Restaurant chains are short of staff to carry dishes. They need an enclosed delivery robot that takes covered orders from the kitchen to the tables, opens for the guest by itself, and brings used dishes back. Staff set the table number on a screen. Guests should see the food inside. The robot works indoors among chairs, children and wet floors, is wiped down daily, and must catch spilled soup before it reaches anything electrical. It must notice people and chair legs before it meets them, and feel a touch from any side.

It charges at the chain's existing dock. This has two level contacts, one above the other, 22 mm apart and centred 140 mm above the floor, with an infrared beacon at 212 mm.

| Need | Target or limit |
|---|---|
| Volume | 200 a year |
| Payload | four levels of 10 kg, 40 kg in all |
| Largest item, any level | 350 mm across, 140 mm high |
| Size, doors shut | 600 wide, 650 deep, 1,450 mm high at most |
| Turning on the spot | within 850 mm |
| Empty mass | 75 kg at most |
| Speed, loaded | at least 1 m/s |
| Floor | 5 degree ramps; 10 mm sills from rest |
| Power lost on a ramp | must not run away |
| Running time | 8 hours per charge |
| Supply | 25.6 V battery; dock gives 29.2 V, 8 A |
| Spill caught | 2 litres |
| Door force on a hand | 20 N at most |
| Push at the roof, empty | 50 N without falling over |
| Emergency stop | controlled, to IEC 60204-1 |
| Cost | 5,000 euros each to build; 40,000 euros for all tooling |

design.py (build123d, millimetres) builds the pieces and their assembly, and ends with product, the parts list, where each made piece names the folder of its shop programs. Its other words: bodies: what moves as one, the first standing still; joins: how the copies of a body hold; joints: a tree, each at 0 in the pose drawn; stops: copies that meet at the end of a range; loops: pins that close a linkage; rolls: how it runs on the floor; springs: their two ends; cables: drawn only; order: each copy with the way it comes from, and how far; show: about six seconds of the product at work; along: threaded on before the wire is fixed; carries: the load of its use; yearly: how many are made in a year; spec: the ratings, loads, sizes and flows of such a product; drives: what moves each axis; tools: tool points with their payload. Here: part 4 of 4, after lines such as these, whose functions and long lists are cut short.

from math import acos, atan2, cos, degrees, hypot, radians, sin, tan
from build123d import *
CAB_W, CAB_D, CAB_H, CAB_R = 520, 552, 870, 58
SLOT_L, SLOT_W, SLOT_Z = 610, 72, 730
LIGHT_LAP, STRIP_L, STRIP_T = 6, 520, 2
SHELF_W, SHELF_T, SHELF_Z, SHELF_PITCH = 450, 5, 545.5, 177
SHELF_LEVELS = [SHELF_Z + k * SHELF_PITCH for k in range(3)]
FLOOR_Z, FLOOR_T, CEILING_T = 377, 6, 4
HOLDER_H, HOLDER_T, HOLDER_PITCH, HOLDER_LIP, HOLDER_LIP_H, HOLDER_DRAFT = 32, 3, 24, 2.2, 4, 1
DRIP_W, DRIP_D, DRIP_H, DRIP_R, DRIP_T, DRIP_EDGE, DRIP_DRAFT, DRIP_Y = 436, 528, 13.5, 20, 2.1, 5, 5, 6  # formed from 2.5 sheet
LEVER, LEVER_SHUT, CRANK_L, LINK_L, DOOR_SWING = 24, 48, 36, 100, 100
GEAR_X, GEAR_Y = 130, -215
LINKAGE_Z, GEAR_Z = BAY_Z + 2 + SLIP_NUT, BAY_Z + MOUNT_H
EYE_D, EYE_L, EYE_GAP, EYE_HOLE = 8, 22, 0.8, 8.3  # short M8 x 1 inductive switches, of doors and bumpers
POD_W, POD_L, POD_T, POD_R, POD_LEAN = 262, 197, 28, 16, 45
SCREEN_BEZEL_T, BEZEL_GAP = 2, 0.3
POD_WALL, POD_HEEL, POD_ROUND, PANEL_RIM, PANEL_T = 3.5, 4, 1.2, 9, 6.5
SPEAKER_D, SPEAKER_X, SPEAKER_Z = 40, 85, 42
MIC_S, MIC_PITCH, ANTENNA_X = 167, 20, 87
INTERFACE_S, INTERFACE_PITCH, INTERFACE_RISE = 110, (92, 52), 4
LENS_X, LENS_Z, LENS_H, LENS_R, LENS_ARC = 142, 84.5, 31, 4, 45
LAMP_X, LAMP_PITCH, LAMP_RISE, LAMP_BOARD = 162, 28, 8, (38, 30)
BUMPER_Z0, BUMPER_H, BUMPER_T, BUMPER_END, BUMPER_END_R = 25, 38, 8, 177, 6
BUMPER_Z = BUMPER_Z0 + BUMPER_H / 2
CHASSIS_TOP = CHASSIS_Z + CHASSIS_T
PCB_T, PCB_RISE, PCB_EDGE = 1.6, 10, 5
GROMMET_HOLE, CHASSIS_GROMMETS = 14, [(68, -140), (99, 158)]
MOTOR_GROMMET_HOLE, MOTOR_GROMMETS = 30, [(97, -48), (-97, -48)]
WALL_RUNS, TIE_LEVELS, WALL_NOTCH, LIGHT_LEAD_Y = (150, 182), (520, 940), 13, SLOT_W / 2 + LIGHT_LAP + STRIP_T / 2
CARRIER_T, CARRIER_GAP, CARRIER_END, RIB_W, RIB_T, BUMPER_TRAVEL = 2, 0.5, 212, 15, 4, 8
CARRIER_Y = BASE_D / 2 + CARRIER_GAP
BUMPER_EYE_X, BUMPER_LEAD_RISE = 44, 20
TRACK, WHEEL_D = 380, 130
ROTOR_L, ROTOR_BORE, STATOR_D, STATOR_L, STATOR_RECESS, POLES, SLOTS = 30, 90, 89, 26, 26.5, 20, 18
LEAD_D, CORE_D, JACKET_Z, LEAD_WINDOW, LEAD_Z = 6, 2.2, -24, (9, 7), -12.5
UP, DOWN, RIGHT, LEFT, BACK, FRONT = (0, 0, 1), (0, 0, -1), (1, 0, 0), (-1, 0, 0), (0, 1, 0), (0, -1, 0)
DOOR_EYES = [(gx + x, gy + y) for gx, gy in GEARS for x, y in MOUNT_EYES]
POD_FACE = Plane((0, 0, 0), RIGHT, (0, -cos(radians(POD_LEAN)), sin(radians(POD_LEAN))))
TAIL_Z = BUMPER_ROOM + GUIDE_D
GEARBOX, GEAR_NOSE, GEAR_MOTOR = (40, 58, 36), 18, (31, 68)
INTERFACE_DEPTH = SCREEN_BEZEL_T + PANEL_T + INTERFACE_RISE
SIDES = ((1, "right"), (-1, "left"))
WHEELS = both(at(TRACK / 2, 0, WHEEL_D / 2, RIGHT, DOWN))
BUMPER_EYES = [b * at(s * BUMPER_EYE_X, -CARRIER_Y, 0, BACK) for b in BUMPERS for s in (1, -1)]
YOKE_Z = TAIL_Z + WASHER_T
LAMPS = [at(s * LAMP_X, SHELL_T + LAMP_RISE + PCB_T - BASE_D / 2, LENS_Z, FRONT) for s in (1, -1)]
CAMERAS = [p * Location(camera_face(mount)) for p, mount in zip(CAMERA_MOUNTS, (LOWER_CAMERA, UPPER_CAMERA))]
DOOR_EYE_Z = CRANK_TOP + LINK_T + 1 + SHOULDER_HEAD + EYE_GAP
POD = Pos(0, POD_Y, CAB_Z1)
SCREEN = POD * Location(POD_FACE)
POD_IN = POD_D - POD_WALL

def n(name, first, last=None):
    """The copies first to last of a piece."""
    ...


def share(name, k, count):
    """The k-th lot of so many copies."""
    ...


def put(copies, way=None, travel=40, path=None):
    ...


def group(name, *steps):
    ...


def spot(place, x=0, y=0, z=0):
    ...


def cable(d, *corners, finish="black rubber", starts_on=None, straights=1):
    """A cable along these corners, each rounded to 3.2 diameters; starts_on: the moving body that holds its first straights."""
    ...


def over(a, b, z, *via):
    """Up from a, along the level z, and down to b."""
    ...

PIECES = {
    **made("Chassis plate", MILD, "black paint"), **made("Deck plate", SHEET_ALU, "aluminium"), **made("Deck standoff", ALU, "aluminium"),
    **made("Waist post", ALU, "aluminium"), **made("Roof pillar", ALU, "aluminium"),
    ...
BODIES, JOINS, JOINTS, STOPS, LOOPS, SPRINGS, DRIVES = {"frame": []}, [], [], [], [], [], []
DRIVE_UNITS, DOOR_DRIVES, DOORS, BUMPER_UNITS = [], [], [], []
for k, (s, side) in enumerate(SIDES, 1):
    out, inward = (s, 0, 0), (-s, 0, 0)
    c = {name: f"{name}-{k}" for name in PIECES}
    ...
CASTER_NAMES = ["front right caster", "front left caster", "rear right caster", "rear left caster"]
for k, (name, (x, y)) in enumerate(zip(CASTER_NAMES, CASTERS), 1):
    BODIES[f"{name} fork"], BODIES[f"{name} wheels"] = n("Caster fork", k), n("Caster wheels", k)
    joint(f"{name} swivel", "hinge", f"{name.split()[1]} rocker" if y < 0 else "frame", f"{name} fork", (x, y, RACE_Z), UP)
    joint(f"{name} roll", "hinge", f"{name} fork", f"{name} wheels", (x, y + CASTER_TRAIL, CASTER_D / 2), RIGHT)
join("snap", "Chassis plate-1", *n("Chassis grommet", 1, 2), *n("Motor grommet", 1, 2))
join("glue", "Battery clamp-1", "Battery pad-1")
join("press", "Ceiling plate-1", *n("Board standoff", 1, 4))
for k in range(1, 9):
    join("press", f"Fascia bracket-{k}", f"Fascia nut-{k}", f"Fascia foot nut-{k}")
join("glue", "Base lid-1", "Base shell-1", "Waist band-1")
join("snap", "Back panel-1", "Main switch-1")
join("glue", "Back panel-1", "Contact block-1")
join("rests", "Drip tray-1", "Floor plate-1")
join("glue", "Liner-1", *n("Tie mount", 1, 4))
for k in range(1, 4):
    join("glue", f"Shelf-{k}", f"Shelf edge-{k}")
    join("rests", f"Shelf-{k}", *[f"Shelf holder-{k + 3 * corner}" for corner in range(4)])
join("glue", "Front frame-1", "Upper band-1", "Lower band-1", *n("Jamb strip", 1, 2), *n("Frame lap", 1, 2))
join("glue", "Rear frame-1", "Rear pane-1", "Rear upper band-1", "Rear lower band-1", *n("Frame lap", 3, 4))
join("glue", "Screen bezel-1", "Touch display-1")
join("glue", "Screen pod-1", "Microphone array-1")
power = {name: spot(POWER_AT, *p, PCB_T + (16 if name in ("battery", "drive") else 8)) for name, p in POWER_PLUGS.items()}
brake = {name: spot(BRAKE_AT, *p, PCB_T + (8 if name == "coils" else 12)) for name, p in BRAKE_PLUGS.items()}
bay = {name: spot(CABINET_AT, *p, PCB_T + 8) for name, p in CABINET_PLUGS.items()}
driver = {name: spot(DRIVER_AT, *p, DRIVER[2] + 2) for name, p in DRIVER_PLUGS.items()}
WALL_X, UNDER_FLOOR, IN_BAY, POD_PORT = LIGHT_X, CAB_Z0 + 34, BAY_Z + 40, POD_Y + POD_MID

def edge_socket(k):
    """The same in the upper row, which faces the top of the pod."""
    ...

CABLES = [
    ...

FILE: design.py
    cable(1, spot(SCREEN, -50, INTERFACE_S, -INTERFACE_DEPTH - 1), spot(SCREEN, -62, INTERFACE_S, -INTERFACE_DEPTH - 1),
          spot(SCREEN, -72, INTERFACE_S, -SCREEN_BEZEL_T - PANEL_T), finish="white rubber"),
]
for k, (s, side) in enumerate(SIDES):
    (gx, gy), axle_z, core = MOTOR_GROMMETS[k], WHEEL_D / 2, CORE_D / 2 + 0.05
    lamp, motor = spot(LAMPS[k], 0, -10, PCB_T + 2.5), (s * GEAR_X, GEAR_Y + GEARBOX[1] - GEAR_NOSE + GEAR_MOTOR[1], GEAR_Z + GEARBOX[2] / 2)
    CABLES += [
        cable(LEAD_D, spot(WHEELS[k], z=JACKET_Z), (s * 100, 0, axle_z), (gx, gy, axle_z - 5), *over((gx, gy, CHASSIS_TOP), driver[side], 146)[1:], starts_on=f"{side} rocker"),
        *[cable(CORE_D, *[spot(WHEELS[k], *p) for p in ((x, y, JACKET_Z), (x, y, LEAD_Z + 0.4 - x), (STATOR_RECESS, y, LEAD_Z + 0.4 - x))],
                starts_on=f"{side} rocker", straights=2) for x, y in ((-core, -core), (-core, core), (core, -core))],
        cable(1.5, *[spot(WHEELS[k], *p) for p in ((core, core, JACKET_Z), (core, core, LEAD_Z - 1), (18, core, LEAD_Z - 1), (18, 18, LEAD_Z - 1), (0, 18, LEAD_Z - 2))],
              starts_on=f"{side} rocker", straights=4),
        cable(4, *over((driver[side][0] - s * 6, *driver[side][1:]), brake[side], 152)),
        cable(3.5, *over((power["lamps"][0], power["lamps"][1] - 2 * s, power["lamps"][2]), (s * LAMP_X, lamp[1], LENS_Z + LAMP_BOARD[1] / 2 - 1), 168 + 14 * k,
                         (112 - 6 * k, -135))),
        cable(2.5, (s * WALL_X, LIGHT_LEAD_Y, SLOT_Z + STRIP_L / 2), (s * WALL_X, LIGHT_LEAD_Y, IN_BAY - 12),
              (s * 110, 160, IN_BAY - 12), (*bay[f"{side} light"][:2], IN_BAY - 8), bay[f"{side} light"]),
        cable(4, motor, (motor[0], motor[1] + 25, motor[2]), (s * 40, -40, IN_BAY + 4), (*bay[f"{side} motor"][:2], IN_BAY + 4), bay[f"{side} motor"]),
        *[cable(2.5, *over((x, y, DOOR_EYE_Z + EYE_L), (bay[f"{side} ends"][0] + s * (1.5 - 3 * j), *bay[f"{side} ends"][1:]), IN_BAY + 23 + 4 * j,
                           (s * 98, y + 6), (s * 55, -130))) for j, (x, y) in enumerate(DOOR_EYES[2 * k:2 * k + 2])],
        cable(1.5, spot(SCREEN, s * 32, INTERFACE_S - 25, -INTERFACE_DEPTH - 8), spot(POD, s * 60, POD_IN - 36, SPEAKER_Z - 6), spot(POD, s * SPEAKER_X, POD_IN - 16, SPEAKER_Z)),
        cable(1.2, edge_socket(1.5 + 1.5 * s), spot(SCREEN, s * 27, MIC_S - 18, -INTERFACE_DEPTH - 5), spot(SCREEN, s * (ANTENNA_X - 15), MIC_S - 6, POD_WALL - POD_T + 1)),
    ]
    gx, gy = CHASSIS_GROMMETS[k]
    for j, eye_at in enumerate(BUMPER_EYES[2 * k:2 * k + 2]):
        y, tail, lead, plug = gy + 3.2 * j - 1.6, YOKE_Z - EYE_GAP - EYE_L, Pos(0, 0, BUMPER_LEAD_RISE) * eye_at, power[("front", "rear")[k]]
        CABLES.append(cable(3, spot(eye_at, z=tail), spot(eye_at, z=tail - 10), spot(lead, z=tail - 10), spot(lead, z=TAIL_Z + 22), (gx, y, BUMPER_Z + BUMPER_LEAD_RISE),
                            *over((gx, y, CHASSIS_TOP), (plug[0], plug[1] - 3.2 * j + 1.6, plug[2]), (146 - 4 * j, 126 + 5 * j)[k], *[(104, -70), (112, 40)] * (1 - k))[1:]))

LEAN, TILT = tuple(POD_FACE.z_dir), [tuple(-Plane(c).z_dir) for c in CAMERAS]
BEHIND = tuple(-v for v in LEAN)
ORDER = [
    # Chassis; the stands are screwed down with the shaft in them, which lines them up
    put("Chassis plate-1"), put(n("Chassis grommet", 1, 2) + n("Motor grommet", 1, 2), UP, 20), put(n("Rocker buffer", 1, 4), UP),
    put(n("Bumper post", 1, 4), DOWN), put(n("Bumper post screw", 1, 4), UP),
    *[group(f"bumper bracket {k}", put(n("Bumper bracket", k)), put(share("Bumper switch", k, 2), (0, s, 0), 30),
            put(share("Bumper switch nut", k, 2), path=[(0, -s * 22, 0), (0, 0, -30)]), put(share("Lead grommet", k, 2), (0, s, 0), 15)) for k, s in ((1, 1), (2, -1))],
    put("@bumper bracket 1", DOWN), put("@bumper bracket 2", DOWN), put(n("Bumper bracket screw", 1, 4), DOWN, 90),
    group("shaft", put("Rocker shaft-1"), put("Rocker stand-1", RIGHT, 60), put("Rocker stand-2", LEFT, 60)),
    put("@shaft", UP), put(n("Stand screw", 1, 4), DOWN, 100), put(n("Shaft set screw", 1, 2), FRONT),
    *DRIVE_UNITS,
    *[step for k in range(1, 5) for step in (put([f"Caster {part}-{k}" for part in ("plate", "fork", "wheels")], DOWN, 90), put(share("Caster screw", k, 4), DOWN, 90))],
    put(["Navigation computer-1", "Motor driver-1"], UP, 160), put(n("Computer screw", 1, 4) + n("Driver screw", 1, 4), UP, 160),
    put(n("Board spacer", 1, 10), UP, 160), put(["Power board-1", "Brake board-1"], UP, 160), put(n("Board screw", 1, 10), UP, 160),
    group("clamp", put("Battery clamp-1"), put("Battery pad-1", DOWN, 120)), put("@clamp", UP, 160), put(n("Clamp screw", 1, 4), UP, 160),
    put(n("Deck standoff", 1, 4), UP, 160), put(n("Standoff screw", 1, 4), DOWN, 100),
    group("deck", put("Deck plate-1"), put(n("Lidar", 1, 2), UP), put(n("Lidar screw", 1, 8), DOWN), put(["Trunk connector-1", "Data coupler-1", "Camera coupler-1"], UP, 70),
          put(n("Trunk connector nut", 1, 3), DOWN), put(n("Waist post", 1, 4), UP, 60), put(n("Post screw", 1, 4), DOWN, 50)),
    put("@deck", UP, 60), put(n("Standoff screw", 5, 8) + n("Stand screw", 5, 6), UP, 160),
    # Base cover and bumpers
    group("base cover", put("Base shell-1"), put(n("Corner lens", 1, 2), FRONT), put(n("Lamp board", 1, 2), path=[(0, 40, 0), (0, 0, 190)]),
          put(n("Lamp screw", 1, 4), path=[(0, 40, 0), (0, 0, 190)]),
          put("Side cap-1", path=[(-30, 0, 0), (0, 0, 220)]), put("Side cap-2", path=[(30, 0, 0), (0, 0, 220)]),
          put(n("Shell rest", 1, 2), path=[(-30, 0, 0), (0, 0, 220)]), put(n("Shell rest", 3, 4), path=[(30, 0, 0), (0, 0, 220)]),
          put(n("Panel strip", 1, 2), path=[(0, -20, 0), (0, 0, 190)]), put("Base lid-1", UP), put("Waist band-1", UP)),
    put("@base cover", UP, 360), put(n("Lid screw", 1, 4), UP, 150), *BUMPER_UNITS,
    group("battery", put("Battery tray-1"), put("Battery-1", UP, 60)), put("@battery", BACK, 300), put(n("Battery tray screw", 1, 2), path=[(0, 0, 12), (0, 60, 0)]),
    group("back panel", put("Back panel-1"), put("Contact block-1", FRONT), put(n("Contact strip", 1, 2), BACK),
          put(n("Contact screw", 1, 2) + n("Terminal screw", 1, 2), BACK), put(n("Terminal sleeve", 1, 2), FRONT),
          put(n("Contact nut", 1, 4), FRONT), put(n("Ring terminal", 1, 2), FRONT),
          put(n("Terminal nut", 1, 2), FRONT), put(["Main switch-1", "Charge socket-1", "Docking sensor-1"], BACK),
          put(["Charge socket nut-1", "Docking sensor nut-1"], FRONT)),
    put("@back panel", BACK), put(n("Panel screw", 1, 4), BACK),
    # Cabinet
    *[group(f"{level} camera", put(bracket), put(n("Depth camera", k), tuple(-v for v in TILT[k - 1])), put(share("Camera screw", k, 2), TILT[k - 1], 20))
      for k, level, bracket in ((1, "lower", "Lower camera bracket-1"), (2, "upper", "Camera bracket-1"))],
    *[group(f"{side} wall", put(n("Liner", k)), put(n("Light bezel", 2 * k - 1), (s, 0, 0)), put(n("Light pane", k), (s, 0, 0)),
            put(n("Light strip", k), (s, 0, 0)), put(n("Light bezel", 2 * k), (s, 0, 0)), *[put(n("Tie mount", 1, 4), RIGHT)] * (s > 0))
      for k, (s, side) in enumerate(SIDES, 1)],
    *[group(f"bracket {k}", put(n("Fascia bracket", k)), put(n("Fascia nut", k), BACK if k < 5 else FRONT, 30), put(n("Fascia foot nut", k), UP if (k - 1) % 4 > 1 else DOWN, 50))
      for k in range(1, 9)],
    *DOOR_DRIVES,
    group("ceiling", put("Ceiling plate-1"), put(n("Board standoff", 1, 4), DOWN), put(n("Pivot bush", 3, 4), DOWN), put("Cabinet board-1", UP),
          put(n("Board screw", 11, 14), UP), put("@upper camera", UP, 70), put(n("Camera bracket screw", 3, 4), UP, 70),
          put(n("Roof pillar", 1, 4), UP, 70), put(n("Pillar screw", 1, 4), DOWN), put(n("Roof rib", 1, 2), UP, 90), put(n("Roof rib screw", 1, 4), UP, 90),
          put(n("Door stop", 1, 2), DOWN), put(n("Door stop nut", 1, 2), UP)),
    group("skin", put("Cabinet skin-1"), put("Stop button-1", UP, 70), put("Stop button nut-1", DOWN)),
    # The front frame keeps its brackets and bands, and comes off with four screws that are reached through the doors
    group("front", put("Front frame-1"), put(n("Jamb strip", 1, 2) + n("Frame lap", 1, 2), BACK), *[put(f"@bracket {k}", BACK) for k in range(1, 5)],
          put(n("Frame screw", 1, 4), FRONT), put(["Upper band-1", "Lower band-1"], FRONT)),
    group("screen", put("Screen bezel-1"), put("Touch display-1", BEHIND), put("Interface board-1", BEHIND), put(n("Interface screw", 1, 4), BEHIND),
          put(n("Display spacer", 1, 2), BEHIND)),
    group("pod", put("Screen pod-1"), put(n("Speaker", 1, 2), path=[(0, -20, 0), tuple(100 * v for v in LEAN)]), put(["Microphone array-1", *n("Antenna", 1, 2)], LEAN, 60)),
    group("cabinet", put("Floor plate-1"), put(n("Pivot bush", 1, 2), UP), put("@lower camera", DOWN, 70), put(n("Camera bracket screw", 1, 2), DOWN, 70),
          put(n("Upright", 1, 4), UP), put(n("Upright screw", 1, 4), DOWN, 80),
          put("@right wall", path=[(-40, 0, 0), (0, 0, 720)]), put("@left wall", path=[(40, 0, 0), (0, 0, 720)]),
          put("@ceiling", UP, 60), put(n("Upright screw", 5, 8), UP, 100),
          *[put(copies, path=[(-s * 30, 0, 0), (0, j * 80, 0)]) for k, s, j in ((1, 1, -1), (2, -1, -1), (3, 1, 1), (4, -1, 1))
            for copies in (share("Shelf holder", k, 3), share("Holder screw", k, 6))],
          put(n("Tray guide", 1, 2), BACK, 560), *DOORS,
          put("@skin", BACK, 560), put("@front", FRONT, 60), *[put(f"@bracket {k}", BACK) for k in range(5, 9)],
          *[put(n("Fascia screw", k, k + 1), path=[(0, 0, z), (0, 560, 0)]) for k, z in ((1, 20), (3, -20), (5, 20), (7, -20))],
          put("@pod", UP), put(n("Pod screw", 1, 4), path=[(0, 0, 22), tuple(120 * v for v in LEAN)]), put("@screen", LEAN, 60),
          put(n("Display screw", 1, 2), BEHIND, 30)),
    put("@cabinet", UP, 120), put(n("Floor screw", 1, 4), path=[(0, 0, 40), (0, 450, 0)]),
    put("Drip tray-1", path=[(0, 0, 1.5), (0, 600, 0)]),
    *[step for k in range(1, 4) for step in (group(f"shelf {k}", put(n("Shelf", k)), put(n("Shelf edge", k), FRONT)),
                                             put(f"@shelf {k}", path=[(0, 0, HOLDER_LIP_H + 1), (0, 600, 0)]))],
    group("back", put("Rear frame-1"), put(n("Frame lap", 3, 4), FRONT), put(["Rear pane-1", "Rear upper band-1", "Rear lower band-1"], BACK)),
    put("@back", BACK, 60), put(n("Frame screw", 5, 8), BACK),
]

LEVELS = [("Drip tray-1", FLOOR_Z + DRIP_T), *[(f"Shelf-{k}", z + SHELF_T / 2) for k, z in enumerate(SHELF_LEVELS, 1)]]

product = {
    "name": "Enclosed restaurant delivery robot",
    "yearly": 200,
    "pieces": PIECES,
    "bodies": BODIES,
    "joins": JOINS,
    "joints": JOINTS,
    "stops": STOPS,
    "loops": LOOPS,
    "springs": SPRINGS,
    "drives": DRIVES,
    "tools": [{"on": copy, "at": [0, 0, z], "payload_kg": 10} for copy, z in LEVELS],
    "carries": [{"on": [copy], "newtons": 100} for copy, z in LEVELS],
    "rolls": {"along": list(FRONT), "wheels": [["right wheel", "Tyre-1"], ["left wheel", "Tyre-2"],
                                                *[[f"{name} roll", f"Caster wheels-{k}"] for k, name in enumerate(CASTER_NAMES, 1)]]},
    "cables": CABLES,
    "order": ORDER,
    "show": [{"move": {"roll": 700}, "seconds": 2},
             {"move": {"right door": DOOR_SWING, "left door": DOOR_SWING}, "light": True, "seconds": 2.2},
             {"move": {"right door": 0, "left door": 0}, "seconds": 2.2},
             {"move": {"roll": 1200}, "seconds": 1.5}],
    "spec": {"grams": 60000, "size": [CAB_W, 2 * (CARRIER_Y + CARRIER_T + BUMPER_T), 1307], "volts": 25.6, "run_hours": 8},
}
